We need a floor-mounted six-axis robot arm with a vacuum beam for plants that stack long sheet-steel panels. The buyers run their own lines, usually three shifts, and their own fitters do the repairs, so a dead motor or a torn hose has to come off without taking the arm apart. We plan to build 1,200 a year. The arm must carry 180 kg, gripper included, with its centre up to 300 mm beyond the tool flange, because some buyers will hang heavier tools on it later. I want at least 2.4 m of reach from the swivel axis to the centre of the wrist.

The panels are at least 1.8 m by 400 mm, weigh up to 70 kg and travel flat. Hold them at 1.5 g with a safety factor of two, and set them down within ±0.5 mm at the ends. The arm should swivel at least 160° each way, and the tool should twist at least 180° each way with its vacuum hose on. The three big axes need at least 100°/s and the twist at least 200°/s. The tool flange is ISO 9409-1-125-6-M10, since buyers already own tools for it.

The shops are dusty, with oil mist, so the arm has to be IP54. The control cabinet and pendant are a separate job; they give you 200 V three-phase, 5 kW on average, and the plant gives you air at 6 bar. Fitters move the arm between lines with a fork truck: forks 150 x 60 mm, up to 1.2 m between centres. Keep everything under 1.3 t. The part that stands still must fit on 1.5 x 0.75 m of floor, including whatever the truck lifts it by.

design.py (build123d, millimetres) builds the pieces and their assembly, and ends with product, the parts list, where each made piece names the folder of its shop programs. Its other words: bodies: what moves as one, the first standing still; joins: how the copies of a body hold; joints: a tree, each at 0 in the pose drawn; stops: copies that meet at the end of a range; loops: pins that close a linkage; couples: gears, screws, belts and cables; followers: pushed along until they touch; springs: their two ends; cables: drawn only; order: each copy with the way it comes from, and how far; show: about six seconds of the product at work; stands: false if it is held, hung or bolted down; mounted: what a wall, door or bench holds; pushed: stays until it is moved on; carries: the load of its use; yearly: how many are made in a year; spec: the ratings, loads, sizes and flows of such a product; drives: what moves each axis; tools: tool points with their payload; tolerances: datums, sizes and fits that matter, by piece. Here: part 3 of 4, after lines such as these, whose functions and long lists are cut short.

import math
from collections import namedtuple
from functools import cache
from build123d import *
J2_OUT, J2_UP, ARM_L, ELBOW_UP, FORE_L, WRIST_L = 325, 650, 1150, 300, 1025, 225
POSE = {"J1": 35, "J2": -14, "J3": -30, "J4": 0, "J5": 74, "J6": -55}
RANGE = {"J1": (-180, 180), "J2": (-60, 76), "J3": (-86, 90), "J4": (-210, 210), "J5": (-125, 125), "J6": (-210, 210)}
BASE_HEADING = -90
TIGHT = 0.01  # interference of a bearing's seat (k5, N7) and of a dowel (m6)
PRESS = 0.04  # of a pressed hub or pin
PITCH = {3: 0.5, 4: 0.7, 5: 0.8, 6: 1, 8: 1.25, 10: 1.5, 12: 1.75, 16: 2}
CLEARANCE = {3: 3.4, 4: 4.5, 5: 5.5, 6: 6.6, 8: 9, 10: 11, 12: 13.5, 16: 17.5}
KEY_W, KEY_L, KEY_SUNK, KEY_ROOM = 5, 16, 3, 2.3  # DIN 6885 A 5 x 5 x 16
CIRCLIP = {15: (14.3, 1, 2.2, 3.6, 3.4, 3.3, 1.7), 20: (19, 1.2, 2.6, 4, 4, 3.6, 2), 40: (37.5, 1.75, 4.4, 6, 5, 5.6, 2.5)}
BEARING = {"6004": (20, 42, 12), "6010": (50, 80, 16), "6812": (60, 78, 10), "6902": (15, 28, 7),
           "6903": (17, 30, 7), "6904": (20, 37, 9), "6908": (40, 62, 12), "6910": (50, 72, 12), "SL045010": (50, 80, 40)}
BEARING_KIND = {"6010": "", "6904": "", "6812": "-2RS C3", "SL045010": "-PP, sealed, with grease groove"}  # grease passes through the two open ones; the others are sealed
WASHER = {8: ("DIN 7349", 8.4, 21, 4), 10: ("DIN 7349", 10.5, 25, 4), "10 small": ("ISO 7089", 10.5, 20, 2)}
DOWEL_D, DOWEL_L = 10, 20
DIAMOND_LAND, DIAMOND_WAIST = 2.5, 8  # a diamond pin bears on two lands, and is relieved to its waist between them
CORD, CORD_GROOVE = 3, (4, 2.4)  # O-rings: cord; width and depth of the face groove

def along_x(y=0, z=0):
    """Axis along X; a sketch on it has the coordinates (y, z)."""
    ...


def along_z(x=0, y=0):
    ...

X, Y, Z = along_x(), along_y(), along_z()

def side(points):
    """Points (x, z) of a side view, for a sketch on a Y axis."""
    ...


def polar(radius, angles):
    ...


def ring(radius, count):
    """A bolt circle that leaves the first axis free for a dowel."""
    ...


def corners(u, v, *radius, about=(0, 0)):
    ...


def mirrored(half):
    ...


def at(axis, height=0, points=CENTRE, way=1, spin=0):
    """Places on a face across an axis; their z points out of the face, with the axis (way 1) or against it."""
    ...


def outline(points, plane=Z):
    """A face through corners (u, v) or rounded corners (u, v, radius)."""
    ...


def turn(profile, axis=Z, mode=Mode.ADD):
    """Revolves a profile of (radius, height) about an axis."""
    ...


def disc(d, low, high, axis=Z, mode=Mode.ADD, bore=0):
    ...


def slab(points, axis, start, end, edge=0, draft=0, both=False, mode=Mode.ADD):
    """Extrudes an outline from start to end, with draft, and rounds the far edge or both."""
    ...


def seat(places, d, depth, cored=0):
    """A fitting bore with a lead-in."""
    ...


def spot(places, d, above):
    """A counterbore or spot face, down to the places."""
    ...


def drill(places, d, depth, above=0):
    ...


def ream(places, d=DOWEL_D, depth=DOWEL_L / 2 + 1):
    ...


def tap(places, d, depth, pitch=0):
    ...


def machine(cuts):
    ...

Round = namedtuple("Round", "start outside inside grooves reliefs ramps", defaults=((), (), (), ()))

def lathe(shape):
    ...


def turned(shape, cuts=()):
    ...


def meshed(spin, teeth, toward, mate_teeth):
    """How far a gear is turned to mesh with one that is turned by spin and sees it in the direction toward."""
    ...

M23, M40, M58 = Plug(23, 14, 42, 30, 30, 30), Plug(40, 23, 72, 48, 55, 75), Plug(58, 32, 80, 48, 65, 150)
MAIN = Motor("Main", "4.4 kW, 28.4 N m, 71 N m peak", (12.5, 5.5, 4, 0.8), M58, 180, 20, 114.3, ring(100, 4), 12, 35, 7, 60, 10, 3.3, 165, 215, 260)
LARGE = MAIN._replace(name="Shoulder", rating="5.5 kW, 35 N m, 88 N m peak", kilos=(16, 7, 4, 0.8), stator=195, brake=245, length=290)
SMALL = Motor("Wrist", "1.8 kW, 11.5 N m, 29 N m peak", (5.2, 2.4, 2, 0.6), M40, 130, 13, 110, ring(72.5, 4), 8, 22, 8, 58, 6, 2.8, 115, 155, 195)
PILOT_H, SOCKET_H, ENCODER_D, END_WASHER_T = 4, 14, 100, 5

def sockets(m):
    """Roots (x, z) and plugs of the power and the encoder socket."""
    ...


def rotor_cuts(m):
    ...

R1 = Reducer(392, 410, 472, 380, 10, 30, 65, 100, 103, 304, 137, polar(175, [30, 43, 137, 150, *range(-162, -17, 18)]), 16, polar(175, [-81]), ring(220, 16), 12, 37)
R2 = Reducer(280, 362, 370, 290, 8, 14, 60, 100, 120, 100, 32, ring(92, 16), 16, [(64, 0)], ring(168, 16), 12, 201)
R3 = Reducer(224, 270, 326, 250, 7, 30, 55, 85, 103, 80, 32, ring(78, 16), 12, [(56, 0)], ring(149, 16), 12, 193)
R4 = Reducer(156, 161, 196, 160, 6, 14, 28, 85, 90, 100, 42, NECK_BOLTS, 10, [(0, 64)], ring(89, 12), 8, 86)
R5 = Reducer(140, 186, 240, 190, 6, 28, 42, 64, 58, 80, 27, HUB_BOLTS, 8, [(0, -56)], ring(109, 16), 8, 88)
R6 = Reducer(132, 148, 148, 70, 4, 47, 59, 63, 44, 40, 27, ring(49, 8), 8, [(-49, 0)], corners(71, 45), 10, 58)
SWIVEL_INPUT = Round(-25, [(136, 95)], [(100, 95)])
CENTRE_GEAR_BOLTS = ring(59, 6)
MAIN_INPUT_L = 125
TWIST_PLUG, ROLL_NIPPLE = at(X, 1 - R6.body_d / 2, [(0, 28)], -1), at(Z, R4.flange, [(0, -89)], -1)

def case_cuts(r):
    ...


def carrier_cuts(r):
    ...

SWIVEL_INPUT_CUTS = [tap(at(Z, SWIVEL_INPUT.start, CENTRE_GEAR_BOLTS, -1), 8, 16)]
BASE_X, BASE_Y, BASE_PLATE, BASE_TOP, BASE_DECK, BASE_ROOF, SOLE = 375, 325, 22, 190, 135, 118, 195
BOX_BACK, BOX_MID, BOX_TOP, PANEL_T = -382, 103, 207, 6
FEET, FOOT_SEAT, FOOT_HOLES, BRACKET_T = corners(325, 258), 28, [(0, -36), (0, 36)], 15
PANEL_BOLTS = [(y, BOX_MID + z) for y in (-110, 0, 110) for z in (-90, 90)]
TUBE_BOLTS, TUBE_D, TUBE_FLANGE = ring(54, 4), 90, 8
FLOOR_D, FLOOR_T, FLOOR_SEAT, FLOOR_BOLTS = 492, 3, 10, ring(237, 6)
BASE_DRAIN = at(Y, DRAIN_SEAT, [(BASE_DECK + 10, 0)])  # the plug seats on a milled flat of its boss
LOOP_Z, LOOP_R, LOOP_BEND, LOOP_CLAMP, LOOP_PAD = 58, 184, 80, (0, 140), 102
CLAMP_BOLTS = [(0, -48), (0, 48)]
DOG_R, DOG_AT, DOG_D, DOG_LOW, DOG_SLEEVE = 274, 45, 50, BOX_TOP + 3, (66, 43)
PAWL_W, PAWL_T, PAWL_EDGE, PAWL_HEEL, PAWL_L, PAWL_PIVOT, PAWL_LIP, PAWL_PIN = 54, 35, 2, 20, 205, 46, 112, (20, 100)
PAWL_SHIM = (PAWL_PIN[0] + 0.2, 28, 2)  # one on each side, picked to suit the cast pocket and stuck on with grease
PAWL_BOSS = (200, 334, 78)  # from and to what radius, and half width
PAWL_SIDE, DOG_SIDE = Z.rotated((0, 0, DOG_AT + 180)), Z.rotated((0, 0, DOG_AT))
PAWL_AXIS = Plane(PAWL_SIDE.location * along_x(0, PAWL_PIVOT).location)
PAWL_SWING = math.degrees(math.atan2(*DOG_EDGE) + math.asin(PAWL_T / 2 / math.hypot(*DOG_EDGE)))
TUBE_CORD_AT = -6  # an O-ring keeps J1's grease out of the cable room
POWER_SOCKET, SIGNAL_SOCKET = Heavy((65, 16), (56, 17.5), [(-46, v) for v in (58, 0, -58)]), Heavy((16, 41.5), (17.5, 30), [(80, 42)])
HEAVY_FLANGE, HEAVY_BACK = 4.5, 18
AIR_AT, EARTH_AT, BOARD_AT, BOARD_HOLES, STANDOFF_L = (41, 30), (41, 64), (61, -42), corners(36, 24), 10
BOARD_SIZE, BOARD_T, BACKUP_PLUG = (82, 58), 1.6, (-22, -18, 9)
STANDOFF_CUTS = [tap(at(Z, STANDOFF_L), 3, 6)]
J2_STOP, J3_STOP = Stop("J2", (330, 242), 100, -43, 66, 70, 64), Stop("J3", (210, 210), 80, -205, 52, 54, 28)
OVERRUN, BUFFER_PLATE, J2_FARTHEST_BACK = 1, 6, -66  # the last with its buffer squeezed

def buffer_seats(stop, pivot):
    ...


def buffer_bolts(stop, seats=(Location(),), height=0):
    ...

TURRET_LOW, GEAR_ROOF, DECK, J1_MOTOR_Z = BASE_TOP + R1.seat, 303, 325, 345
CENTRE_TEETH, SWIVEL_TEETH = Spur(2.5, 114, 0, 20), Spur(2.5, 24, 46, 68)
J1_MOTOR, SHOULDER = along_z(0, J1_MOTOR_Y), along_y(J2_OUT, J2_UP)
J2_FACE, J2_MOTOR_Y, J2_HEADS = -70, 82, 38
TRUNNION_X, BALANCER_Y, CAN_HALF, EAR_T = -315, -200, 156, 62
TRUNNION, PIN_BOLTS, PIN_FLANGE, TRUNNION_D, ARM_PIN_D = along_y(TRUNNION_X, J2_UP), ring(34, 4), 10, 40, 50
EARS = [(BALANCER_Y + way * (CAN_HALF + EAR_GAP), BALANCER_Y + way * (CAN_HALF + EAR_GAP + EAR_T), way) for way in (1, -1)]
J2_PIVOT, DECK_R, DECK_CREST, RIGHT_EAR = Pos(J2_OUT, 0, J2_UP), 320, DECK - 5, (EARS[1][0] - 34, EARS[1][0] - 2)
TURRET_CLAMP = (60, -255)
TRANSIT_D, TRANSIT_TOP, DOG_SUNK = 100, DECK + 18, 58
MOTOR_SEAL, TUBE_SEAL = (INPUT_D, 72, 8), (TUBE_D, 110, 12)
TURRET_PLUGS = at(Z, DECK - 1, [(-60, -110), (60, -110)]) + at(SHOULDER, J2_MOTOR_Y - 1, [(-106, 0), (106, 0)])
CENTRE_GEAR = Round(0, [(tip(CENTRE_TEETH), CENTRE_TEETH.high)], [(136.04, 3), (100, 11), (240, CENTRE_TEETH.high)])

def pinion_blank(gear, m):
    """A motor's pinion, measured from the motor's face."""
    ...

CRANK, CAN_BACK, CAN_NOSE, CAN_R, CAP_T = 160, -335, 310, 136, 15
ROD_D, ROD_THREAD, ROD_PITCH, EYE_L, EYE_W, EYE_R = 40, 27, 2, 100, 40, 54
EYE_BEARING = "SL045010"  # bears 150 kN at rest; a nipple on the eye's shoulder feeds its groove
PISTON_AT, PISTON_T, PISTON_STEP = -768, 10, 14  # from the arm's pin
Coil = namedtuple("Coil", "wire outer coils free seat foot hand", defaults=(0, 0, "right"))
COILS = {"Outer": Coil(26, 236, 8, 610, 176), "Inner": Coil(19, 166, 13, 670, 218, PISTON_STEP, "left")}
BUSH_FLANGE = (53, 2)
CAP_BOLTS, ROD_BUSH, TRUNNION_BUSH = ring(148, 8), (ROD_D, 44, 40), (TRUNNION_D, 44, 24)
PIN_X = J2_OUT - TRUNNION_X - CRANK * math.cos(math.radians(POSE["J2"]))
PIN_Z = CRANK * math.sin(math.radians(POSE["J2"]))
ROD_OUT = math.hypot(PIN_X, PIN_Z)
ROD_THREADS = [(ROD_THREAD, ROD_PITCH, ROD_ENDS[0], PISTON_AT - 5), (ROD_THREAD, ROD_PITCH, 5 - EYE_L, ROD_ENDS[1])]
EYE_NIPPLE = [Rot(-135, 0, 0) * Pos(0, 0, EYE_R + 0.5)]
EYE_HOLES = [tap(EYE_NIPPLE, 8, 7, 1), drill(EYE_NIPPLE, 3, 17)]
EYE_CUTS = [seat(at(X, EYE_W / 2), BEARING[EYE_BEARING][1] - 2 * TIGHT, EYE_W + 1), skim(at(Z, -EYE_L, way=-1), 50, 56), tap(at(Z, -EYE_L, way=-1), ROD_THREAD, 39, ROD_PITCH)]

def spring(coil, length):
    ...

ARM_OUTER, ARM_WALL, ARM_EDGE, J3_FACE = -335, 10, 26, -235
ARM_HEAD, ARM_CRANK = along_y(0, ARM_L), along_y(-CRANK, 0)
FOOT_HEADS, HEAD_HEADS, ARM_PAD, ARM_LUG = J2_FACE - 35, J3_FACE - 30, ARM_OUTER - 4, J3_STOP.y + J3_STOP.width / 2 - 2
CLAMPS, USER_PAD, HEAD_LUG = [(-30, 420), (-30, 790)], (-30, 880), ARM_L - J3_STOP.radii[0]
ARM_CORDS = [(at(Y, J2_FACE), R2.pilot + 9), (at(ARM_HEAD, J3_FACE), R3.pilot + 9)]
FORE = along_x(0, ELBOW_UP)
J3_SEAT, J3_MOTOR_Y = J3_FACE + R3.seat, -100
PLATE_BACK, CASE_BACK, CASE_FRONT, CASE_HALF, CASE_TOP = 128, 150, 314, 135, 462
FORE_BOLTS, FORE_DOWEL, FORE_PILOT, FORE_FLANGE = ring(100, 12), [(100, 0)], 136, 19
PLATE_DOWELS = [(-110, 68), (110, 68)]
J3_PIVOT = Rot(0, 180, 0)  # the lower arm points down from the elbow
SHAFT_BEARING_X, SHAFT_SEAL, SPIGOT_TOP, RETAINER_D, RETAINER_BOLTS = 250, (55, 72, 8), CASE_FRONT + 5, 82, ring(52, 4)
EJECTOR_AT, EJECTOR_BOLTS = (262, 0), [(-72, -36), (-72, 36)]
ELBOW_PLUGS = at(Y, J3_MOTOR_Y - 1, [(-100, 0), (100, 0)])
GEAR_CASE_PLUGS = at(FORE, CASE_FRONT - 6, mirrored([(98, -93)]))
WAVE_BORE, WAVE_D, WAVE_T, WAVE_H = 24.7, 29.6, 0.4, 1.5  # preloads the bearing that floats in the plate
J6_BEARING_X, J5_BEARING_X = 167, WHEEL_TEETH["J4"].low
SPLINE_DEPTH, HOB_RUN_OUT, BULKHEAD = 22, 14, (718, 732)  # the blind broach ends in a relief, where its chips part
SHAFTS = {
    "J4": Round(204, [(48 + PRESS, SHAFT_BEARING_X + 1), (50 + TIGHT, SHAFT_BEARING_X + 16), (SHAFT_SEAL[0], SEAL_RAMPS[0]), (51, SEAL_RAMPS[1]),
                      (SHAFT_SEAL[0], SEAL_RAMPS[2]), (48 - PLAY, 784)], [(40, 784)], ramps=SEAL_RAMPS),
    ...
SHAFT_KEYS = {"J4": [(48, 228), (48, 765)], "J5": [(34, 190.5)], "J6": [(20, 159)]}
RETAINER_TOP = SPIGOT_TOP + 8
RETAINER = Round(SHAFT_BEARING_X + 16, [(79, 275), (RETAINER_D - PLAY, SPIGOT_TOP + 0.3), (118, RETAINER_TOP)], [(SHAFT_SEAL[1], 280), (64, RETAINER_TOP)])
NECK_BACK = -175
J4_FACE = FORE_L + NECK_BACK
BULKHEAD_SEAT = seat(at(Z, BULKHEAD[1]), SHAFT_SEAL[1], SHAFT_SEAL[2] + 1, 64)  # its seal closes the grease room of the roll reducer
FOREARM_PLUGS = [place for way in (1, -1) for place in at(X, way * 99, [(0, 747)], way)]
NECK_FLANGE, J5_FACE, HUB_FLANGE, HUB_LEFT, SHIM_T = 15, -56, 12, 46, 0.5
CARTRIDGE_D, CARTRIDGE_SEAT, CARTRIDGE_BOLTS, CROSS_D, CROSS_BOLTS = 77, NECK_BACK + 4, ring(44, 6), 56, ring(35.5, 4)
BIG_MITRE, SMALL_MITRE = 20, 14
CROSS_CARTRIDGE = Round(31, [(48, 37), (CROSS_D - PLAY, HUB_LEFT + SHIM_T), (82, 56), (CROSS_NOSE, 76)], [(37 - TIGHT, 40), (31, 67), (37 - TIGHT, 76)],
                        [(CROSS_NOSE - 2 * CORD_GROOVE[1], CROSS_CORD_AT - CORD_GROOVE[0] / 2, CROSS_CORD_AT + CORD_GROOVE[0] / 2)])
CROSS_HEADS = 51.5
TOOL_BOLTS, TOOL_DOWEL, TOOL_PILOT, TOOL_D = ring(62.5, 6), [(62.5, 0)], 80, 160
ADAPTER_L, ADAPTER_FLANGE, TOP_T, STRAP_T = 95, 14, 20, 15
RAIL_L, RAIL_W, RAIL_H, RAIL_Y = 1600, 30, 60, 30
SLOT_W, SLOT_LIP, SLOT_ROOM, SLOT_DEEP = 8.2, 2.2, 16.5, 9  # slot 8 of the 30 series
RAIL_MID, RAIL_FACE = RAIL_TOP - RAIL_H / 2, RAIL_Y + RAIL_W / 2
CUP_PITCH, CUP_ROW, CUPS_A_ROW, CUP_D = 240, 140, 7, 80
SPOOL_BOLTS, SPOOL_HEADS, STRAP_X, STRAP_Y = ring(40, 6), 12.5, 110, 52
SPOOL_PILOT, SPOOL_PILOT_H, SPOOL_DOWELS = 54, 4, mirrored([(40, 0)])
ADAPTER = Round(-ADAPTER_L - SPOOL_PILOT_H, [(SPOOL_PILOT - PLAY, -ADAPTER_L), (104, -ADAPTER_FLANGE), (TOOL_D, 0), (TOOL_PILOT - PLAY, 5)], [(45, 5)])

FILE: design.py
ADAPTER_CUTS = [drill(at(Z, 0, TOOL_BOLTS), CLEARANCE[10], ADAPTER_FLANGE + 1), ream(at(Z, 0, TOOL_DOWEL), depth=DOWEL_L / 2 + 0.5),
                drill(at(Z, 0, TOOL_DOWEL), 6, ADAPTER_FLANGE + 1), tap(at(Z, -ADAPTER_L, SPOOL_BOLTS, -1), 8, 21),
                ream(at(Z, -ADAPTER_L, SPOOL_DOWELS, -1))]
ANGLE_W, ANGLE_T, ANGLE_ARM, ANGLE_BOLTS = 36, 8, (-189, -181), corners(10, RAIL_H / 4, about=(0, RAIL_MID))
ANGLE_LEGS = (110, 70)
ANGLE_CUTS = [drill(at(Y, RAIL_FACE, side(ANGLE_BOLTS), -1), CLEARANCE[6], ANGLE_T + 1), drill(at(Z, ANGLE_ARM[0], [(0, CUP_ROW)], -1), 16.5, 11)]
CUP_SEAT, STEM_FOOT, SLEEVE_LOW, SLEEVE_TOP, PLUNGER_STROKE = -235, -217, -199, -170, 8
SLEEVE = Round(SLEEVE_LOW, [(16, SLEEVE_TOP)], [(10, SLEEVE_TOP)])
SLEEVE_THREAD = (16, 1.5, SLEEVE_LOW, SLEEVE_TOP)
STEM = Round(CUP_SEAT, [(19, STEM_FOOT), (9.94, SLEEVE_TOP), (8, SLEEVE_TOP + 10)], [(4, SLEEVE_TOP + 10)], [(6.6, SLEEVE_TOP, SLEEVE_TOP + 2)])
STEM_THREAD = (8, 1, SLEEVE_TOP + 2, SLEEVE_TOP + 10)
STEM_CUTS = [tap(at(Z, CUP_SEAT, way=-1), 13.16, 11, 1.337)]  # G1/4 for the cup
PLUNGER_COIL = Coil(1.2, 15, 4, 24)


def make_tool_adapter():
    return turned(ADAPTER, ADAPTER_CUTS)


BEAM_CLIP = (120, -28)
SLOT_NUT_HOLES, RAIL_NUTS = [(0, -10), (0, 10)], corners(92, RAIL_Y)  # screws into the rails' top slots
RAIL_BOLTS = [(x + along, y) for x, y in RAIL_NUTS for _, along in SLOT_NUT_HOLES]
BEAM_PLATE_CUTS = [spot(at(Z, SPOOL_HEADS, SPOOL_BOLTS, -1), 22, SPOOL_HEADS), tap(at(Z, TOP_T, [BEAM_CLIP]), 6, 13),
                   seat(at(Z, TOP_T), SPOOL_PILOT, SPOOL_PILOT_H + 1), ream(at(Z, TOP_T, SPOOL_DOWELS), depth=TOP_T),
                   drill(at(Z, 0, SPOOL_BOLTS + corners(STRAP_X, STRAP_Y), -1), CLEARANCE[8], TOP_T + 1),
                   spot(at(Z, ANGLE_T, RAIL_BOLTS), 11, TOP_T - ANGLE_T), drill(at(Z, ANGLE_T, RAIL_BOLTS), CLEARANCE[6], ANGLE_T + 1)]
STRAP_CUTS = [drill(at(Z, STRAP_T, [(0, -STRAP_Y), (0, STRAP_Y)]), CLEARANCE[8], STRAP_T + 1)]
BEAM_PLATE, STRAP = (300, 130, TOP_T), (25, 130, STRAP_T)


def flat_bar(size, cuts):
    with BuildPart() as part:
        Box(*size, align=(Align.CENTER, Align.CENTER, Align.MIN))
        machine(cuts)
    return part.part


def make_beam_plate():
    return flat_bar(BEAM_PLATE, BEAM_PLATE_CUTS)


def make_beam_strap():
    return flat_bar(STRAP, STRAP_CUTS)


def rail_section():
    """Six T-slots, two core holes and a hollow, as (y, z)."""
    slot = mirrored([(SLOT_W / 2, -1), (SLOT_W / 2, SLOT_LIP), (SLOT_ROOM / 2, SLOT_LIP), (SLOT_ROOM / 2, 5), (4.2, SLOT_DEEP)])
    mouths = [(0, -RAIL_H / 2, 0), (0, RAIL_H / 2, 180), *((way * RAIL_W / 2, z * RAIL_H / 4, way * 90) for way in (1, -1) for z in (1, -1))]
    with BuildSketch() as section:
        RectangleRounded(RAIL_W, RAIL_H, 2)
        with Locations(*[Location((y, z), angle) for y, z, angle in mouths]):
            add(outline(slot), mode=Mode.SUBTRACT)
        with Locations((0, -RAIL_H / 4), (0, RAIL_H / 4)):
            Circle(3.4, mode=Mode.SUBTRACT)
        add(outline(mirrored([(4, -8.5), (8.5, -4.4), (12.6, -4.4), (12.6, 4.4), (8.5, 4.4), (4, 8.5)])), mode=Mode.SUBTRACT)
    return section.face()


def make_rail():
    with BuildPart() as part:
        extrude(X * rail_section(), RAIL_L / 2, both=True)
    return part.part


def make_cup_bracket():
    with BuildPart() as part:
        with Locations((0, RAIL_FACE, ANGLE_ARM[0])):
            for size in ((ANGLE_LEGS[0], ANGLE_T), (ANGLE_T, ANGLE_LEGS[1])):
                Box(ANGLE_W, *size, align=(Align.CENTER, Align.MIN, Align.MIN))
        machine(ANGLE_CUTS)
    return part.part


def make_plunger_sleeve():
    return turned(SLEEVE)


def make_plunger_stem():
    return turned(STEM, STEM_CUTS)


def make_plunger_spring():
    return spring(PLUNGER_COIL, SLEEVE_LOW - STEM_FOOT)


# ---------------------------------------------------------------- small bought parts
SLOT_NUT_CUTS = [tap(at(Z, 0, SLOT_NUT_HOLES), 6, 6)]
CONDUIT_D, CLAMP_UP, HOSE_D, TUBE_OD = 54, 55, 16, 8
CLIP_EYE = {d: (26, d / 2 + 6) for d in (HOSE_D, TUBE_OD)}
EJECTOR = (62, 135, 76)  # half width, half length, height
# The harness: each line's diameter, and its place across the guide tube. The last ten lie round LOOM_AT, and go on through the conduit.
LOOM_AT = (0, -14)
LINES = {"J2 power": (23, 14, 19), "J1 power": (19, -12, 21), "J2 encoder": (7, 29, 2), "J1 encoder": (7, -27, 6),
         "J3 power": (19, 0, -1), "J4 power": (14, -1, -30), "J5 power": (14, 9, -17), "J6 power": (14, -16, -15), "J3 encoder": (7, -15, -2),
         "J4 encoder": (7, -4, -17), "J5 encoder": (7, 12, -29), "J6 encoder": (7, -13, -27), "valves": (6, 20, -12), "air": (TUBE_OD, 16, -4)}
EJECTOR_PORTS, EJECTOR_PLUG, PORT_TIP = [(10, 52), (100, 52)], (-80, 30), 88
MANIFOLD_L, MANIFOLD_STEP = 50, 14
CUP_BARB = [(6, -10.5), (7.05, -10.5), (6, -14.1)]


def make_slot_nut():
    with BuildPart() as part:
        slab(side(mirrored([(7.8, 0), (7.8, -2.6), (4.4, -6)])), Y, -18, 18)
        machine(SLOT_NUT_CUTS)
    return part.part


def make_cup_fitting():
    with BuildPart() as part:
        with BuildSketch():
            RegularPolygon(8.5, 6, major_radius=False)
        extrude(amount=-6)
        turn([(0, 9.5), (5.78, 9.5), (6.58, 8.7), (6.58, -1), (6, -1), *CUP_BARB, (6, -15), (0, -15)])
        disc(6, -15, 9.5, mode=Mode.SUBTRACT)
    return part.part


def make_suction_cup():
    with BuildPart() as part:
        turn([(6, -6), (10, -6), (10, -13.2), (29.3, -18.7), (CUP_D / 2, -27), (CUP_D / 2, -28), (26.4, -21.5), (6, -21.5), *CUP_BARB[::-1]])
        with Locations((0, 0, -22.8)), PolarLocations(CUP_D / 4, 8):
            Box(11.2, 3.2, 3.9)  # stop pads
    return part.part


def make_tube_fitting():
    with BuildPart() as part:
        slab(ring(8.6, 6), Z, 0, 11)
        lathe(Round(10, [(14, 21), (11, 23), (14, 25)]))
        disc(TUBE_OD, 0, 25, mode=Mode.SUBTRACT)
    return part.part


def make_tube_manifold():
    """Three push-in ports at each end."""
    with BuildPart() as part:
        for v in (-MANIFOLD_STEP, 0, MANIFOLD_STEP):
            disc(13, -MANIFOLD_L / 2, MANIFOLD_L / 2, along_x(v, 0))
        Box(18, 2 * MANIFOLD_STEP, 11)
        for v in (-MANIFOLD_STEP, 0, MANIFOLD_STEP):
            disc(TUBE_OD, -MANIFOLD_L / 2, MANIFOLD_L / 2, along_x(v, 0), Mode.SUBTRACT)
        Box(8, 2 * MANIFOLD_STEP, 5, mode=Mode.SUBTRACT)
    return part.part


def make_port_plug():
    return turned(Round(-16, [(TUBE_OD, 0), (11, 8)]))


def make_vacuum_unit():
    with BuildPart() as part:
        slab(corners(*EJECTOR[:2], 8), Z, 0, EJECTOR[2], edge=5)
        slab(corners(14, 50, 4, about=(-68, 0)), Z, 0, 5)
        for port in EJECTOR_PORTS:
            turn([(0, 50), (13, 50), (13, 74), (10, 76), (10, PORT_TIP), (0, PORT_TIP)], along_x(*port))
        disc(14, -PORT_TIP, 0, along_x(*EJECTOR_PLUG))  # M12 plug for the valves and the switch
        machine([drill(at(Z, 5, EJECTOR_BOLTS), CLEARANCE[6], 5)])
    return part.part


def make_cable_transit():
    with BuildPart() as part:
        lathe(Round(-20, [(TRANSIT_D + 2 * PRESS, -14), (TRANSIT_D + 4, -8), (TRANSIT_D + 2 * PRESS, 0), (TRANSIT_D + 14, 4)]))  # the bead is squeezed
        for d, x, y in LINES.values():
            disc(d, -20, 4, along_z(x, y), Mode.SUBTRACT)
    return part.part


LOOP_GRIP = 64  # under the heads of the clamp's screws


def make_harness_clamp():
    half = LOOP_PAD - LOOP_Z
    heads = at(Z, half - LOOP_GRIP, CLAMP_BOLTS, -1)
    with BuildPart() as part:
        slab(corners(58, half, 4), X, -15, 15, edge=1, both=True)
        for d, x, y in LINES.values():
            disc(d, -15, 15, along_x(y, -x), Mode.SUBTRACT)
        machine([spot(heads, 14, 2 * half - LOOP_GRIP), drill(heads, CLEARANCE[8], LOOP_GRIP)])
    return part.part


def make_conduit_clamp():
    with BuildPart() as part:
        slab(mirrored([(58, 0), (58, 10), (29, 10, 4), (29, CLAMP_UP)]), X, -15, 15)
        disc(CONDUIT_D + 15, -16, 16, along_x(0, CLAMP_UP))
        disc(CONDUIT_D + 1, -16, 16, along_x(0, CLAMP_UP), Mode.SUBTRACT)
        machine([drill(at(Z, 10, CLAMP_BOLTS), CLEARANCE[8], 10)])
    return part.part


def make_clip(d):
    with BuildPart() as part:
        slab(corners(10, 19, 4, about=(0, 9)), Z, 0, 5)
        disc(d + 11, -14, 14, along_x(*CLIP_EYE[d]))
        disc(d, -14, 14, along_x(*CLIP_EYE[d]), Mode.SUBTRACT)
        machine([drill(at(Z, 5), CLEARANCE[6], 5)])
    return part.part


def make_grease_plug():
    with BuildPart() as part:
        turn([(0, -8), (5, -8), (5, 0), (7, 0), (7, 3), (0, 3)])
        slab(ring(5.8, 6), Z, 3, 9)
    return part.part


def make_grease_nipple():
    with BuildPart() as part:
        turn([(0, -5.5), (4, -5.5), (4, 1), (3, 3), (2.45, 4.4), (2.45, 5.8), (3.25, 6.8), (3.25, 7.9), (1.6, 10.5), (0, 10.5)])
        slab(ring(5.2, 6), Z, 0, 3)
        disc(2.5, -5.5, 3, mode=Mode.SUBTRACT)
    return part.part


def make_screw(d, length):
    head = {3: 5.5, 4: 7, 5: 8.5, 6: 10, 8: 13, 10: 16, 12: 18, 16: 24}[d] / 2
    with BuildPart() as part:
        turn([(0, -length), (d / 2, -length), (d / 2, 0), (head, 0), (head, 0.9 * d), (head - 0.1 * d, d), (0, d)])
        slab(ring(0.46 * d, 6), Z, 0.45 * d, d, mode=Mode.SUBTRACT)
    return part.part


def make_nut(d, flats, height):
    with BuildPart() as part:
        with BuildSketch():
            RegularPolygon(flats / 2, 6, major_radius=False)
            Circle(d / 2, mode=Mode.SUBTRACT)
        extrude(amount=height)
    return part.part


def make_lock_nut(d, flats, height, top):
    with BuildPart() as part:
        add(make_nut(d, flats, height))
        turn([(d / 2, height), (0.47 * flats, height), (0.4 * flats, top), (d / 2, top)])
    return part.part


def make_sleeve(bore, d, length):
    """A bush or a washer."""
    with BuildPart() as part:
        disc(d, 0, length, bore=bore)
    return part.part


def make_flanged_bush(bore, d, length):
    return turned(Round(-length, [(d, 0), BUSH_FLANGE], [(bore, BUSH_FLANGE[1])]))


def make_wave_washer():
    rise, angles = (WAVE_H - WAVE_T) / 2, range(0, 360, 10)
    rims = [Edge.make_spline([(*p, rise * (1 + math.cos(math.radians(3 * a)))) for p, a in zip(polar(d / 2, angles), angles)], periodic=True) for d in (WAVE_BORE, WAVE_D)]
    with BuildPart() as part:
        extrude(Face.make_surface_from_curves(*rims), WAVE_T, dir=(0, 0, 1))
    return part.part


def make_dowel():
    return turned(Round(0, [(DOWEL_D + TIGHT, DOWEL_L)]))

def make_diamond_pin():
    """A shank (m6), and a head (g6) that is relieved along X."""
    r = (DOWEL_D - TIGHT) / 2
    land = (DIAMOND_LAND / 2, math.sqrt(r ** 2 - (DIAMOND_LAND / 2) ** 2))
    with BuildPart() as part:
        lathe(Round(0, [(DOWEL_D + TIGHT, DOWEL_L / 2), (DIAMOND_WAIST - 1, DOWEL_L / 2 + 1.5), (2 * r, DOWEL_L)]))
        for way in (1, -1):
            relief = [(DIAMOND_WAIST / 2, 0), land, (DOWEL_D, r), (DOWEL_D, -r), (land[0], -land[1])]
            slab([(way * x, y) for x, y in relief], Z, DOWEL_L / 2, DOWEL_L, mode=Mode.SUBTRACT)
    return part.part


def make_pawl_pin():
    d, length = PAWL_PIN
    return turned(Round(0, [(d + 3 * TIGHT, length)]), [tap(at(Z, length), 10, 16)])


def make_key():
    with BuildPart() as part:
        with BuildSketch():
            SlotOverall(KEY_L, KEY_W)
        extrude(amount=KEY_W)
        chamfer(part.faces().filter_by(Plane.XY).edges(), 0.3)
    return part.part


def make_circlip(d):
    groove, thick, width, lug, lug_w, gap, hole = CIRCLIP[d]
    r, across, hanging = groove / 2, (gap + lug_w) / 2, (Align.CENTER, Align.MAX)
    with BuildPart() as part:
        with BuildSketch() as flat:
            with Locations((0, 0.2 * width)):
                Circle(r + 0.8 * width)
            with Locations(*mirrored([(across, -0.6 * r)])):
                Rectangle(lug_w, r + lug, align=hanging)
            Circle(r + lug, mode=Mode.INTERSECT)
            Circle(r, mode=Mode.SUBTRACT)
            Rectangle(gap, r + 2 * lug, align=hanging, mode=Mode.SUBTRACT)
            fillet(flat.vertices(), 0.15 * width)
            with Locations(*mirrored([(across, -math.sqrt((r + lug - hole) ** 2 - across ** 2))])):
                Circle(hole / 2, mode=Mode.SUBTRACT)
        extrude(amount=thick)
    return part.part


def race(number, play=0.0):
    """Where a bearing's rings part: lands, and the row of balls between them."""
    bore, outside, width = BEARING[number]
    land, balls = (bore + share * (outside - bore) + 2 * play for share in (0.46, 0.76))
    return [(land, 0.3 * width - play), (balls, 0.7 * width + play), (land, width)]


def make_inner_ring(number):
    bore, _, width = BEARING[number]
    return turned(Round(0, race(number), [(bore, width)]))


def make_outer_ring(number):
    _, outside, width = BEARING[number]
    return turned(Round(0, [(outside, width)], race(number, 0.03)))


def make_lip_seal(d, outside, width):
    r, h = d / 2, (outside - d) / 2
    section = [(0.2, 0), (0.93, 0), (1, 0.1), (1, 1), (0.74, 1), (0.74, 0.28), (0.3, 0.28), (0.3, 0.95), (0.2, 0.95), (0, 0.75), (0, 0.68), (0.18, 0.28)]
    with BuildPart() as part:
        turn([(r + a * h, b * width) for a, b in section])
    return part.part


def make_o_ring(d):
    """As it lies on a face, under its groove."""
    with BuildPart() as part:
        with Locations((0, 0, CORD_GROOVE[1] / 2)):
            Torus(d / 2, CORD / 2)
    return part.part


# ================================================================ the links in their pose
BASE = Rot(0, 0, BASE_HEADING)
TURRET = BASE * Rot(0, 0, POSE["J1"])
ARM = TURRET * Pos(J2_OUT, 0, J2_UP) * Rot(0, POSE["J2"], 0)
ELBOW = ARM * Pos(0, 0, ARM_L) * Rot(0, -POSE["J3"], 0)
NECK = ELBOW * Pos(FORE_L, 0, ELBOW_UP) * Rot(POSE["J4"], 0, 0)
FORK = NECK * Rot(0, POSE["J5"] - 90, 0)
TOOL = FORK * Pos(0, 0, -WRIST_L) * Rot(0, 0, -POSE["J6"])
CAN = TURRET * Pos(TRUNNION_X, BALANCER_Y, J2_UP) * Rot(0, -math.degrees(math.atan2(PIN_Z, PIN_X)), 0) * X.location
EYE = CAN * Pos(0, 0, ROD_OUT)
SHAFT_LINE, OVER = ELBOW * FORE.location, Rot(180, 0, 0)
STATIONS = [TOOL * Rot(0, 0, spin) * Pos((k - CUPS_A_ROW // 2) * CUP_PITCH, 0, 0) for spin in (0, 180) for k in range(CUPS_A_ROW)]
CUPS = [station * Pos(0, CUP_ROW, 0) for station in STATIONS]
PLUNGERS = [f"plunger {k + 1}" for k in range(len(CUPS))]

# ================================================================ made pieces
BLUE, BLACK = "#1f4c9c paint", "black paint"
# The castings are EN-GJL-250, EN-GJS-500-7 and A356-T6; the foundry delivers the A356 solution treated and aged.
MADE = {
    ("cast iron", BLUE): ["Base"],
    ("ductile iron", BLUE): ["Turret", "Lower arm", "Balancer can", "Wrist neck", "Wrist yoke", "Round cheek"],
    ("aluminium A356", BLUE): ["Elbow housing", "Forearm", "Gear cheek", "Cheek cover"],
    ("aluminium 6061-T6", BLUE): ["Motor plate"],
    ("aluminium 6061-T6", "aluminium"): ["Tool adapter", "Beam plate", "Beam strap"],
    ("aluminium 6063-T6", "aluminium"): ["Rail", "Cup bracket"],
    ("case-hardening steel 16MnCr5", "ground steel"): [
        "Centre gear", "J1 pinion", "J4 pinion", "J5 pinion", "J6 pinion", "J4 wheel", "J5 wheel", "J6 wheel",
        "Bend pinion", "Bend wheel", "Twist pinion", "Cross mitre", "Twist wheel", "Cheek gear", "Idler gear"],
    ("alloy steel 42CrMo4", "steel"): ["J4 shaft", "J5 shaft", "J6 shaft", "Idler pin", "Stop dog"],
    ("alloy steel 42CrMo4", "zinc steel"): ["Stop pawl"],
    ("alloy steel 42CrMo4", "chrome"): ["Balancer rod"],
    ("alloy steel 42CrMo4", BLUE): ["Trunnion pin", "Arm pin"],
    ("steel C45", "steel"): ["Guide tube", "Balancer piston", "Bearing retainer", "Neck cartridge", "Cross cartridge"],
    ("steel C45", "yellow zinc steel"): ["Tool flange"],
    ("steel C45", BLUE): ["Rod eye"],
    ("mild steel S235", BLUE): ["Base floor", "Connector plate", "Balancer cap"],
    ("acetal (POM)", "white plastic"): ["Tube liner"],
    ("mild steel S235", BLACK): ["Harness tray"],
    ("mild steel S235", "#c99a1c paint"): ["Fork foot", "Fork bracket"],
    ("spring steel", "blackened steel"): ["Outer spring", "Inner spring"],
    ("stainless steel 304", "stainless steel"): ["Plunger spring"],
    ("stainless steel 303", "stainless steel"): ["Plunger stem"],
    ("brass C360", "nickel"): ["Plunger sleeve"],
    ("FR4", "green plastic"): ["Battery board"],
    ("brass C260", "brass"): ["Neck shim", "Cross shim"]}

# ================================================================ assembly, step by step
# Cap screws are class 12.9, tightened to torque with thread locker, which also seals those that open into a grease room.
# Faces without an O-ring get liquid gasket: base floor, connector plate, turret, motor plate, retainer, forearm, neck, cartridges, cheeks and cover.
PIECES = {name: {"folder": name.lower().replace(" ", "_"), "material": material, "finish": finish}
          for (material, finish), names in MADE.items() for name in names}
PLACES, BODIES, JOINS, JOINTS, COUPLES, DRIVES = {}, {"base": []}, [], [], [], []
BENCH = [[]]  # the order of assembly, and over it the groups that are being built aside


def on(frame, *place, **how):
    return [frame * local for local in at(*place, **how)]


def up(places, height, way=1):
    return [place * at(Z, height, way=way)[0] for place in places]


def point(frame, *xyz):
    return list((frame * Pos(*xyz or (0, 0, 0))).position)


def toward(frame, *xyz):
    return list((frame * Pos(*xyz or (0, 0, 1))).position - frame.position)


def thread(d, pitch, low, high, male=True, place=Location()):
    return {"male": male, "d": d, "pitch": pitch, "from": point(place, 0, 0, low), "to": point(place, 0, 0, high)}


def tapped(cuts):
    return [thread(cut.d, cut.pitch, 0, -cut.depth, False, place) for cut in cuts if cut.kind == "tap" for place in cut.places]


def buy(name, sold_as, material="steel", finish="steel", **more):
    PIECES[name] = {"bought": sold_as, "material": material, "finish": finish, **more}
    return name


def standard(name, sold_as, **more):
    PIECES[name] = {"bought": sold_as, **more}
    return name


def place(name, body, places):
    """Books copies of a piece on a body (or on one body each), and returns their names."""
    names = [f"{name}-{len(PLACES.setdefault(name, [])) + k + 1}" for k in range(len(places))]
    PLACES[name] += places
    for k, copy in enumerate(names):
        BODIES.setdefault(body if isinstance(body, str) else body[k], []).append(copy)
    return names


def step(names, way, travel=100, path=None):
    move = {"path": path} if path else {"from": way, "travel": travel}
    BENCH[-1].append({"put": names, **(move if BENCH[-1] else {})})
    return names


def put(name, body, places, way=1, travel=100, path=None, pressed_in=None):
    """Fits copies along their own z, from above (way 1) or from below."""
    names = step(place(name, body, places), way if isinstance(way, list) else toward(places[0], 0, 0, way), travel, path)
    if pressed_in:
        press(pressed_in, *names)
    return names


def press(seat_copy, *names):
    JOINS.extend([name, seat_copy, "press"] for name in names)


def aside():
    BENCH.append([])


def bring(name, way=None, travel=100, path=None):
    steps = BENCH.pop()
    BENCH[-1].append({"group": name, "steps": steps})
    step(["@" + name], way, travel, path)


def hinge(name, base, moves, where, **more):
    JOINTS.append({"name": name, "type": "hinge", "on": base, "moves": moves, "at": point(where), "axis": toward(where), **more})


def main_axis(name, base, moves, where):
    hinge(name, base, moves, where, range=[end - POSE[name] for end in RANGE[name]])


def couple(follows, drive, ratio, *between, **more):
    COUPLES.append({"follows": follows, "drive": drive, "ratio": ratio, "between": list(between), **more})


def screws(d, length, body, places, path=None):
    return put(standard(f"Screw M{d}x{length}", f"ISO4762 M{d}x{length}", finish="blackened steel"), body, places, 1, length + 5, path)


def washers(size, body, places, path=None):
    """Returns the places of the screws' heads."""
    put(buy(f"Washer {size}", "washer {} {} x {} x {}, hardened steel".format(*WASHER[size]), finish="blackened steel"), body, places, 1, 20, path)
    return up(places, WASHER[size][-1])


def waist_screws(d, length, body, face_place, bolts, washer=None, sunk=0):
    """Screws behind a waist come in from the side, then along their holes."""
    for bolt, where in zip(bolts, on(face_place, Z, 0, bolts)):
        path = [toward(where, 0, 0, length + sunk + 5), toward(where, *bolt, 0)]
        screws(d, length, body, washers(washer, body, [where], path) if washer else [where], path)


def dowels(body, places, host):
    """Each is tapped into its host, and is captive between two blind holes."""
    put(buy("Dowel", f"hardened dowel pin {DOWEL_D} m6 x {DOWEL_L}, steel, DIN 6325", finish="ground steel"), body, up(places, -DOWEL_L / 2), travel=DOWEL_L, pressed_in=host)


def diamond_pin(body, where, host, pilot):
    """It only clocks a piece that a pilot or a round dowel centres: its relief looks at that pilot, so their distance may scatter."""
    x, y, _ = (where.inverse() * pilot).position
    name = buy("Diamond pin", f"hardened diamond locating pin {DOWEL_D} x {DOWEL_L}, head g6, shank m6, steel", finish="ground steel")
    put(name, body, up([where * Rot(0, 0, math.degrees(math.atan2(y, x)))], -DOWEL_L / 2), travel=DOWEL_L, pressed_in=host)


def pin_pair(body, places, host):
    dowels(body, places[:1], host)
    diamond_pin(body, places[1], host, places[0])


def bearing(number, where, inner_body, outer_body, way=1, travel=100):
    kind = "double-row cylindrical roller" if number.startswith("SL") else "ball"
    sold_as = "{} bearing {}{}, {} x {} x {}".format(kind, number, BEARING_KIND.get(number, "-2RS"), *BEARING[number])
    rings = [place(buy(f"Bearing {number} {which} ring", sold_as, "bearing steel", "ground steel"), body, [where])[0]
             for which, body in (("inner", inner_body), ("outer", outer_body))]
    return step(rings, toward(where, 0, 0, way), travel)


def lip_seal(size, body, places, host, way=1, travel=40):
    name = buy("Lip seal {}x{}".format(*size), "rotary shaft seal {} x {} x {}, type A, nbr".format(*size), "rubber NBR", "black rubber")
    put(name, body, places, way, travel, pressed_in=host)


def o_ring(d, body, places):
    put(buy(f"O-ring {d - CORD:.0f}", f"O-ring {d - CORD:.0f} x {CORD}, NBR 70", "rubber NBR", "black rubber"), body, places, travel=15)


def bush(size, body, places, host):
    name = buy("Bush {0}x{2}".format(*size), "wrapped composite bush {} x {} x {}".format(*size), "steel", "bronze")
    put(name, body, up(places, -size[2]), travel=size[2] + 10, pressed_in=host)


def key(body, shaft_place, d, middle, along=0):
    path = [toward(shaft_place, KEY_SUNK + 0.5, 0, 0), toward(shaft_place, 0, 0, along)] if along else None
    name = buy("Key", f"parallel key DIN6885 A {KEY_W} x {KEY_W} x {KEY_L}, steel C45")
    return put(name, body, [shaft_place * Pos(d / 2 - KEY_SUNK, 0, middle) * Rot(0, 90, 0)], toward(shaft_place, 1, 0, 0), 60, path)


def circlip(d, body, where, travel=60):
    groove, thick = CIRCLIP[d][:2]
    sold_as = f"shaft circlip DIN 471 {d} x {thick}, groove {groove} x {thick + 0.1:g}"
    put(buy(f"Circlip {d}", sold_as, "spring steel", "blackened steel", flexible=True), body, [where], travel=travel)


def grease_plugs(body, frame, places):
    for where in places:
        put(buy("Grease plug", "screw plug DIN 910 M10x1", finish="blackened steel", threads=[thread(10, 1, 0, -8)]), body, [frame * where], travel=20)


def grease_nipple(body, where):
    put(buy("Grease nipple", "grease nipple DIN 71412 A M8x1", finish="zinc steel", threads=[thread(8, 1, 0, -5.5)]), body, [where], travel=15)


def buffers(stop, body, pivot):
    sold_as = f"block buffer {stop.length} x {stop.width} x {stop.height}, polyurethane 92 Shore A bonded to a steel plate"
    for where in buffer_seats(stop, pivot):
        both = place(buy(f"{stop.axis} buffer plate", sold_as, "steel", "zinc steel"), body, [where])
        both += place(buy(f"{stop.axis} buffer", sold_as, "polyurethane rubber", "black rubber"), body, [where])
        JOINS.append([*step(both, toward(where), 25), "glue"])
        screws(8, 25, body, buffer_bolts(stop, [where], BUFFER_PLATE))


def reducer(axis, r, rating, kilos, case, carrier, input_place, way=-1, input_threads=()):
    """Presses the pin into a reducer's carrier on the bench, and fits the unit; case and carrier are (body, place)."""
    sold_as = f"cycloidal reducer with main bearings and seal, {r.ratio} to 1, {rating} N m"
    parts = zip(("case", "carrier", "input"), (case, carrier, (f"{axis} input", input_place)), kilos, (BLUE, BLUE, "steel"),
                (tapped(case_cuts(r)), tapped(carrier_cuts(r)), list(input_threads)))
    o_ring(r.spigot_d + 4.5, case[0], up([case[1]], r.seat, -1))
    names = [place(buy(f"{axis} reducer {part}", sold_as, "steel", finish, grams=1000 * kg, threads=threads), body, [where])[0]
             for part, (body, where), kg, finish, threads in parts]
    if r in (R5, R6):  # their cases close the carrier's back to an anvil, so the pin sits in the link
        return step(names, toward(case[1], 0, 0, way), 220)
    aside()
    step(names, None)
    diamond_pin(carrier[0], carrier[1] * carrier_cuts(r)[1].places[0], names[1], carrier[1])
    bring(f"{axis} reducer", toward(case[1], 0, 0, way), 220)
    return names


def plug_thread(plug, male, mouth=Location()):
    return thread(plug.d, {M23: 1, M40: 1.5, M58: 2}[plug], 2, SOCKET_H, male, mouth)


def motor(axis, m, link, where, spin, rated, peak, speed, gear=None, angled=False, **more):
    """Fits a motor on the face where, with its pinion; spin is that of the housing, then that of the rotor.

    rated and peak are at the joint: the motor's torque times the ratio, less about a fifth for the gearing.
    """
    sold_as = f"AC servo motor 200 V {m.rating}, 4200 rpm at most, with thermal protector, 24 V brake and absolute encoder"
    housing, rotor, body = where * Rot(0, 0, spin[0]), where * Rot(0, 0, spin[1]), f"{axis} rotor" if gear else f"{axis} input"
    mouths = [(at(along_x(0, z), x)[0], plug) for x, z, plug in sockets(m)]
    power, signal = ([plug_thread(plug, True, mouth)] for mouth, plug in mouths)
    parts = zip(("stator", "rotor", "brake", "encoder"), m.kilos, (power, tapped(rotor_cuts(m)), [], signal))
    o_ring(m.pilot + 10, link, [where])
    if gear:
        aside()
    names = [place(buy(f"{m.name} motor {part}", sold_as, "steel", "steel" if part == "rotor" else BLACK, grams=1000 * kg, threads=threads),
                   *((body, [rotor]) if part == "rotor" else (link, [housing])))[0] for part, kg, threads in parts]
    step(names, toward(where), 150)
    if gear:
        put(f"{axis} pinion", body, [rotor * OVER])
        end = pinion_blank(gear, m).outside[-1][1]
        put(buy(f"{m.name} shaft washer", f"shaft end washer 8.4 x {m.shaft + 10} x {END_WASHER_T}, hardened steel"), body, up([rotor * OVER], end))
        screws(8, 5 * round((end - m.reach + END_WASHER_T + 18) / 5), body, up([rotor * OVER], end + END_WASHER_T))
        bring(f"{axis} motor", toward(where), 150)
        hinge(body, link, body, where)
    screws(m.screw, 25 if m is SMALL else 35, link, on(where, Z, m.flange, m.bolts))
    if not gear:  # the draw bolt of the reducer's input gear, driven through the carrier
        screws(8, 80, body, up([rotor], -MAIN_INPUT_L, -1))
    kind = "angled" if angled else "straight"
    for line, (mouth, plug) in zip(("power", "encoder"), mouths):
        name = buy(f"{kind.title()} plug M{plug.d}", f"circular plug M{plug.d}, keyed, {kind}, 630 V {plug.amps} A", "zinc", BLACK,
                   grams={M23: 90, M40: 380, M58: 750}[plug], threads=[plug_thread(plug, False)])
        put(name, link, [housing * mouth], travel=20)
        LEADS[f"{axis} {line}"] = housing * mouth * (Pos(0, plug.outlet, plug.knee) * Rot(-90, 0, 0) if angled else Pos(0, 0, plug.length))
    DRIVES.append({"joint": axis, "by": names[:2], "rated": rated, "peak": peak, "speed": speed, "brake": True, **more})


def conduit_clamp(body, where):
    put(buy("Conduit clamp", f"conduit support for {CONDUIT_D} mm corrugated tube, with a rib that grips it", "PA6", "dark grey plastic"), body, [where], travel=30)
    screws(8, 25, body, on(where, Z, 10, CLAMP_BOLTS))


def lock_nuts(body, places):
    put(buy("Lock nut M8", "all-metal lock nut DIN 980 M8, class 12", finish="zinc steel", threads=[thread(8, PITCH[8], 0, 8, False)]), body, places, travel=20)


def cross_shaft(name, link, face_place, spin):
    """A mitre gear on its shaft, in a shimmed cartridge."""
    turning = face_place * Rot(0, 0, spin)
    put("Cross shim", link, up([face_place], HUB_LEFT))
    aside()
    cartridge, = put("Cross cartridge", link, [face_place])
    rings = [bearing("6904", face_place * Pos(0, 0, z), name, link, way) for z, way in ((CROSS_CARTRIDGE.start, -1), (CROSS_CARTRIDGE.inside[1][1], 1))]
    gear, = put("Cross mitre", name, [turning], -1)
    press(gear, *(inner for inner, _ in rings))
    press(cartridge, *(outer for _, outer in rings))
    bring(name, toward(face_place))
    screws(4, 12, link, on(face_place, Z, CROSS_HEADS, CROSS_BOLTS))
    hinge(name, "wrist fork", name, face_place)  # the upper shaft runs in the neck, on J5's axis; its turn is counted against the fork
    return turning


LEADS = {}  # where each line of the harness ends

# Base, connector plate and battery board
put("Base", "base", [BASE])
put(buy("Harness clamp", f"split cable clamp with a rubber insert for {len(LINES)} lines", "PA6", "dark grey plastic"), "base", on(BASE, Z, LOOP_Z, [LOOP_CLAMP]), -1, 110)
screws(8, 80, "base", on(BASE, along_z(*LOOP_CLAMP), LOOP_PAD - LOOP_GRIP, CLAMP_BOLTS, -1))
put("Base floor", "base", on(BASE, Z, FLOOR_SEAT, way=-1), travel=20)
screws(6, 16, "base", on(BASE, Z, FLOOR_SEAT - FLOOR_T, FLOOR_BOLTS, -1))
grease_plugs("base", BASE, BASE_DRAIN)
PANEL, = on(BASE, X, BOX_BACK, [(0, BOX_MID)], -1)
BOARD, = on(PANEL, Z, -STANDOFF_L, [BOARD_AT], -1)
aside()
put("Connector plate", "base", [PANEL])
for name, size, kind, grams in (("Base connector", POWER_SOCKET, "24B, 1000 V, 200 A, 100 A or 70 A contacts", 650), ("Signal connector", SIGNAL_SOCKET, "10B, 50 V, 75 contacts of 4 A", 220)):
    sockets_at = on(PANEL, Z, PANEL_T, size.spots)
    put(buy(name, f"heavy-duty connector {kind}, bulkhead housing with gasket and keyed modular insert", "aluminium", "grey paint", grams=grams), "base", sockets_at)
    screws(4, 10, "base", [bolt for where in sockets_at for bolt in on(where, Z, HEAVY_FLANGE, corners(*size.bolts))])
put(buy("Air inlet", "push-in bulkhead fitting M16x1, 8 mm tube, 10 bar", "brass", "nickel", threads=[thread(16, 1, 0, -16)]), "base", on(PANEL, Z, PANEL_T, [AIR_AT]))
put(standard("Bulkhead nut", "ISO4035 M16x1"), "base", on(PANEL, Z, 0, [AIR_AT], -1), travel=20)
screws(6, 16, "base", on(PANEL, Z, PANEL_T, [EARTH_AT]))  # earth stud
put(standard("Lock nut M6", "ISO7040 M6"), "base", on(PANEL, Z, 0, [EARTH_AT], -1), travel=12)
put(buy("Standoff", "hexagon standoff M3 x 10, male and female", "brass", "nickel", threads=[thread(3, 0.5, 0, -PANEL_T), *tapped(STANDOFF_CUTS)]),
    "base", on(BOARD, Z, -STANDOFF_L, BOARD_HOLES))
put("Battery board", "base", [BOARD])
screws(3, 6, "base", on(BOARD, Z, BOARD_T, BOARD_HOLES))
bring("connector plate", toward(PANEL))
screws(6, 16, "base", on(BASE, X, BOX_BACK - PANEL_T, PANEL_BOLTS, -1))

# J1's end stop, and the fork brackets
PAWL, = on(BASE, PAWL_AXIS, DOG_R)
LEANING = PAWL * Rot(0, 0, PAWL_SWING) * X.location.inverse()  # its weight lays it against one flank
aside()
put("Stop pawl", "stop pawl", [LEANING])
for way in (1, -1):
    put(buy("Pawl shim", "shim ring DIN 988 {:.0f} x {} x {}".format(*PAWL_SHIM)), "stop pawl", on(LEANING, X, way * PAWL_W / 2, way=way), travel=10)
bring("stop pawl", toward(BASE), 110)
put(buy("Pawl pin", "hardened dowel pin with pulling thread {} m6 x {}, steel, DIN 7979".format(*PAWL_PIN), finish="ground steel"), "base",
    on(BASE, PAWL_AXIS, PAWL_BOSS[1] - PAWL_PIN[1] - 6), travel=110, pressed_in="Base-1")
PAWL_RANGE = [-2 * PAWL_SWING, 0]
hinge("stop pawl", "base", "stop pawl", PAWL, range=PAWL_RANGE)
for x, y in FEET:
    foot = BASE * Pos(x, y, FOOT_SEAT) * Rot(0, 0, 0 if x > 0 else 180)
    aside()
    JOINS.append(put("Fork foot", "base", [foot]) + put("Fork bracket", "base", [foot * Pos(0, BRACKET_T / 2, BRACKET_T) * Rot(90, 0, 0)], toward(foot)) + ["weld"])  # MAG fillets
    bring(f"fork bracket {len(JOINS)}", toward(foot))
    screws(16, 40, "base", on(foot, Z, BRACKET_T, FOOT_HOLES))

# J1
aside()
put("Guide tube", "base", on(BASE, Z, BASE_DECK))
put("Tube liner", "base", on(BASE, Z, BASE_DECK), travel=210, pressed_in="Guide tube-1")
o_ring(TUBE_D - CORD_GROOVE[1], "base", on(BASE, Z, BASE_DECK + TUBE_CORD_AT + CORD_GROOVE[1] / 2, way=-1))
bring("guide tube", toward(BASE))
screws(6, 16, "base", on(BASE, Z, BASE_DECK + TUBE_FLANGE, TUBE_BOLTS))
SWIVEL, = on(TURRET, Z, TURRET_LOW, way=-1)
unit = reducer("J1", R1, 3900, (28, 46, 6), ("base", on(BASE, Z, TURRET_LOW, way=-1)[0]), ("turret", SWIVEL), SWIVEL, input_threads=tapped(SWIVEL_INPUT_CUTS))
screws(12, 55, "base", on(BASE, Z, TURRET_LOW - R1.flange, R1.case_bolts))
put("Centre gear", "J1 input", up([SWIVEL], SWIVEL_INPUT.start + CENTRE_GEAR.inside[0][1], -1))
screws(8, 20, "J1 input", on(PLACES["Centre gear"][0], Z, 11, CENTRE_GEAR_BOLTS))
aside()
put("Turret", "turret", [TURRET])
lip_seal(TUBE_SEAL, "turret", on(TURRET, Z, GEAR_ROOF + TUBE_SEAL[2], way=-1), "Turret-1", travel=80)
DOG = on(TURRET, DOG_SIDE, 0, [(DOG_R, 0)])
put("Stop dog", "turret", DOG, -1, 70, pressed_in="Turret-1")
put(buy("Dog sleeve", "damping sleeve {} x {} x {}, polyurethane 92 Shore A".format(DOG_D, *DOG_SLEEVE), "polyurethane rubber", "black rubber"), "turret",
    up(DOG, DOG_LOW), -1, 60, pressed_in="Stop dog-1")
bring("turret", toward(TURRET))
screws(16, 80, "turret", on(TURRET, Z, DECK - 15, R1.out_bolts))
main_axis("J1", "base", "turret", SWIVEL * OVER)
hinge("J1 input", "turret", "J1 input", SWIVEL * OVER)
motor("J1", MAIN, "turret", on(TURRET, J1_MOTOR, J1_MOTOR_Z)[0], (90, meshed(0, CENTRE_TEETH.teeth, 90, SWIVEL_TEETH.teeth)), 3900, 9800, 125, SWIVEL_TEETH)
couple("J1 input", "J1", -R1.ratio, unit[2], unit[1], unit=True)
couple("J1 rotor", "J1 input", -CENTRE_TEETH.teeth / SWIVEL_TEETH.teeth, "J1 pinion-1", "Centre gear-1")
buffers(J2_STOP, "turret", TURRET * J2_PIVOT)
grease_plugs("turret", TURRET, TURRET_PLUGS)
put(buy("Cable transit", f"split cable sealing plug for a {TRANSIT_D} mm hole, {len(LINES)} lines, IP65", "rubber NBR", "black rubber"), "turret", on(TURRET, Z, TRANSIT_TOP),
    path=[toward(TURRET, 0, 0, 35), toward(TURRET, 0, -150, 0)], pressed_in="Turret-1")
conduit_clamp("turret", on(TURRET, Z, DECK + 4, [TURRET_CLAMP], spin=-90)[0])

# J2: at full reach, with the payload 340 beyond the flange, the arm asks 9.6 kN m; the balancer takes 4.5 of them, and the drive 5.1
lip_seal(MOTOR_SEAL, "turret", on(TURRET, SHOULDER, J2_MOTOR_Y - 8, way=-1), "Turret-1", -1)
J2_MOTOR, = on(TURRET, SHOULDER, J2_MOTOR_Y)
unit = reducer("J2", R2, 5600, (26, 39, 1), ("turret", on(TURRET, SHOULDER, J2_FACE)[0]), ("lower arm", on(ARM, Y, J2_FACE)[0]), J2_MOTOR)
screws(12, 70, "turret", on(TURRET, SHOULDER, J2_HEADS, R2.case_bolts))
motor("J2", LARGE, "turret", J2_MOTOR, (270, 0), 5600, 14000, 115)
aside()
put("Lower arm", "lower arm", [ARM])
for (where,), d in ARM_CORDS:
    o_ring(d, "lower arm", [ARM * where * Pos(0, 0, -CORD_GROOVE[1])])
bring("lower arm", toward(ARM, 0, -1, 0), 450)
screws(16, 60, "lower arm", on(ARM, Y, FOOT_HEADS, R2.out_bolts, -1))
main_axis("J2", "turret", "lower arm", on(ARM, Y, J2_FACE)[0])
hinge("J2 input", "turret", "J2 input", J2_MOTOR)
couple("J2 input", "J2", R2.ratio, unit[2], unit[1], unit=True)
for where in on(ARM, Y, ARM_PAD, side(CLAMPS), -1):
    conduit_clamp("lower arm", where)

aside()
put("Balancer can", "balancer", [CAN])
bush(ROD_BUSH, "balancer", on(CAN, Z, CAN_NOSE), "Balancer can-1")
for way in (1, -1):
    put(buy("Trunnion bush", "flanged composite bush 40 x 44 x 26, flange 53", "steel", "bronze"), "balancer", on(CAN, X, way * CAN_HALF, way=way), travel=35, pressed_in="Balancer can-1")
for name, coil in COILS.items():
    put(f"{name} spring", "balancer", up([EYE], PISTON_AT + coil.foot), -1, 580)
aside()
put("Balancer rod", "balancer rod", [EYE])
put("Balancer piston", "balancer rod", up([EYE], PISTON_AT), -1)
put(buy("Piston nut", "all-metal lock nut DIN 980 M27x2, class 10", threads=[thread(ROD_THREAD, ROD_PITCH, 0, ROD_THREAD, False)]), "balancer rod", up([EYE], PISTON_AT - PISTON_T, -1))
bring("piston", toward(CAN, 0, 0, -1), 800)
put("Balancer cap", "balancer", up([CAN], CAN_BACK - CAP_T), -1)
screws(8, 25, "balancer", on(CAN, Z, CAN_BACK - CAP_T, CAP_BOLTS, -1))
screws(12, 16, "balancer", on(CAN, Z, CAN_BACK - CAP_T, way=-1))  # blanks the jacking hole
put("Rod eye", "balancer rod", [EYE])  # tightened against the rod's shoulder, with thread locker
inner, outer = bearing(EYE_BEARING, on(EYE, X, -EYE_W / 2)[0], "lower arm", "balancer rod")
press("Rod eye-1", outer)
grease_nipple("balancer rod", EYE * EYE_NIPPLE[0])
bring("balancer", toward(CAN, 0, 0, -1), 700)
for _, outer, way in EARS:
    put("Trunnion pin", "turret", on(TURRET, TRUNNION, outer, way=way))
    screws(8, 25, "turret", on(TURRET, TRUNNION, outer + way * PIN_FLANGE, PIN_BOLTS, way))
put("Arm pin", "lower arm", on(ARM, ARM_CRANK, ARM_PAD, way=-1), travel=220)
screws(8, 25, "lower arm", on(ARM, ARM_CRANK, ARM_PAD - PIN_FLANGE, PIN_BOLTS, -1))
hinge("balancer", "turret", "balancer", CAN * X.location)
JOINTS.append({"name": "balancer rod", "type": "slide", "on": "balancer", "moves": "balancer rod", "at": point(CAN, 0, 0, CAN_NOSE), "axis": toward(CAN)})
PIECES["Balancer rod"]["threads"] = [thread(*t) for t in ROD_THREADS]
PIECES["Rod eye"]["threads"] = tapped(EYE_CUTS + EYE_HOLES)

# The outer shaft stands on its front end in the press: the warmed housing drops over its bearing, and the wheel's force goes straight into the anvil
aside()
put("J4 shaft", "J4 input", [SHAFT_LINE])
inner, outer = bearing("6010", SHAFT_LINE * Pos(0, 0, SHAFT_BEARING_X), "J4 input", "elbow", -1)
press("J4 shaft-1", inner)
key("J4 input", SHAFT_LINE, *SHAFT_KEYS["J4"][0])
put("Elbow housing", "elbow", [ELBOW], toward(SHAFT_LINE, 0, 0, -1), 140)
press("Elbow housing-1", outer)
put("J4 wheel", "J4 input", [SHAFT_LINE], -1, 150, pressed_in="J4 shaft-1")  # pressed on
aside()
put("Bearing retainer", "elbow", [SHAFT_LINE])
lip_seal(SHAFT_SEAL, "elbow", up([SHAFT_LINE], RETAINER.inside[0][1], -1), "Bearing retainer-1")
bring("bearing retainer", toward(SHAFT_LINE), 740)
screws(6, 20, "elbow", on(SHAFT_LINE, Z, RETAINER_TOP, RETAINER_BOLTS))

J3_MOTOR, = on(ELBOW, Y, J3_MOTOR_Y)
lip_seal(MOTOR_SEAL, "elbow", up([J3_MOTOR], -8, -1), "Elbow housing-1", -1)
unit = reducer("J3", R3, 4300, (18, 25, 1), ("elbow", on(ELBOW, Y, J3_FACE)[0]), ("lower arm", on(ARM, ARM_HEAD, J3_FACE)[0]), J3_MOTOR)
screws(12, 50, "elbow", on(ELBOW, Y, J3_FACE + R3.flange, R3.case_bolts, -1))
buffers(J3_STOP, "elbow", ELBOW * J3_PIVOT)
grease_plugs("elbow", ELBOW, ELBOW_PLUGS + GEAR_CASE_PLUGS)
motor("J3", MAIN, "elbow", J3_MOTOR, (180, 0), 4300, 10800, 125, angled=True)
bring("elbow", toward(J3_MOTOR))
screws(12, 50, "lower arm", on(ARM, ARM_HEAD, HEAD_HEADS, R3.out_bolts, -1))
main_axis("J3", "lower arm", "elbow", on(ELBOW, Y, J3_FACE, way=-1)[0])
hinge("J3 input", "elbow", "J3 input", J3_MOTOR)
couple("J3 input", "J3", R3.ratio, unit[2], unit[1], unit=True)

# Forearm and roll reducer
diamond_pin("elbow", *on(SHAFT_LINE, Z, CASE_FRONT, FORE_DOWEL), "Elbow housing-1", SHAFT_LINE)
put("Forearm", "elbow", [SHAFT_LINE], travel=700)
waist_screws(10, 50, "elbow", SHAFT_LINE * Pos(0, 0, CASE_FRONT + FORE_FLANGE), FORE_BOLTS, washer=10)
lip_seal(SHAFT_SEAL, "elbow", up([SHAFT_LINE], BULKHEAD[1] - BULKHEAD_SEAT.depth), "Forearm-1", travel=110)
grease_plugs("elbow", SHAFT_LINE, FOREARM_PLUGS)
key("J4 input", SHAFT_LINE, *SHAFT_KEYS["J4"][1], along=80)

unit = reducer("J4", R4, 1000, (5, 8, 0.6), ("elbow", up([SHAFT_LINE], J4_FACE, -1)[0]), ("wrist neck", on(NECK, X, NECK_BACK, way=-1)[0]), up([SHAFT_LINE], J4_FACE, -1)[0])
screws(8, 30, "elbow", on(SHAFT_LINE, Z, J4_FACE - R4.flange, R4.case_bolts))
grease_nipple("elbow", PLACES["J4 reducer case"][0] * ROLL_NIPPLE[0])
main_axis("J4", "elbow", "wrist neck", on(NECK, X, NECK_BACK)[0])
hinge("J4 input", "elbow", "J4 input", up([SHAFT_LINE], SHAFT_BEARING_X, -1)[0])
couple("J4 input", "J4", R4.ratio, unit[2], unit[1], unit=True)

# Middle and inner shaft, and the motor plate
BACK, BEND = on(NECK, X, way=-1)[0], on(NECK, Y, way=-1, spin=180 / BIG_MITRE)[0]
aside()
put("J5 shaft", "J5 shaft", [SHAFT_LINE])
key("J5 shaft", SHAFT_LINE, *SHAFT_KEYS["J5"][0])
put("J5 wheel", "J5 shaft", [SHAFT_LINE], -1, pressed_in="J5 shaft-1")
inner, outer = bearing("6910", SHAFT_LINE * Pos(0, 0, J5_BEARING_X), "J5 shaft", "J4 input", travel=950)
press("J5 wheel-1", inner)
press("J4 wheel-1", outer)
bring("middle shaft", toward(BACK), 1000)
aside()
put("J6 shaft", "J6 shaft", [SHAFT_LINE])
inner, outer = bearing("6004", SHAFT_LINE * Pos(0, 0, J6_BEARING_X), "J6 shaft", "J5 shaft", -1)
press("J6 shaft-1", inner)
press("J5 wheel-1", outer)
key("J6 shaft", SHAFT_LINE, *SHAFT_KEYS["J6"][0])
put("J6 wheel", "J6 shaft", [SHAFT_LINE], -1, pressed_in="J6 shaft-1")
inner, outer = bearing("6903", SHAFT_LINE * Pos(0, 0, SHAFTS["J6"].start), "J6 shaft", "elbow", -1)
press("J6 shaft-1", inner)
bring("inner shaft", toward(BACK), 1000)
pin_pair("elbow", on(SHAFT_LINE, Z, CASE_BACK, PLATE_DOWELS, -1), "Elbow housing-1")
aside()
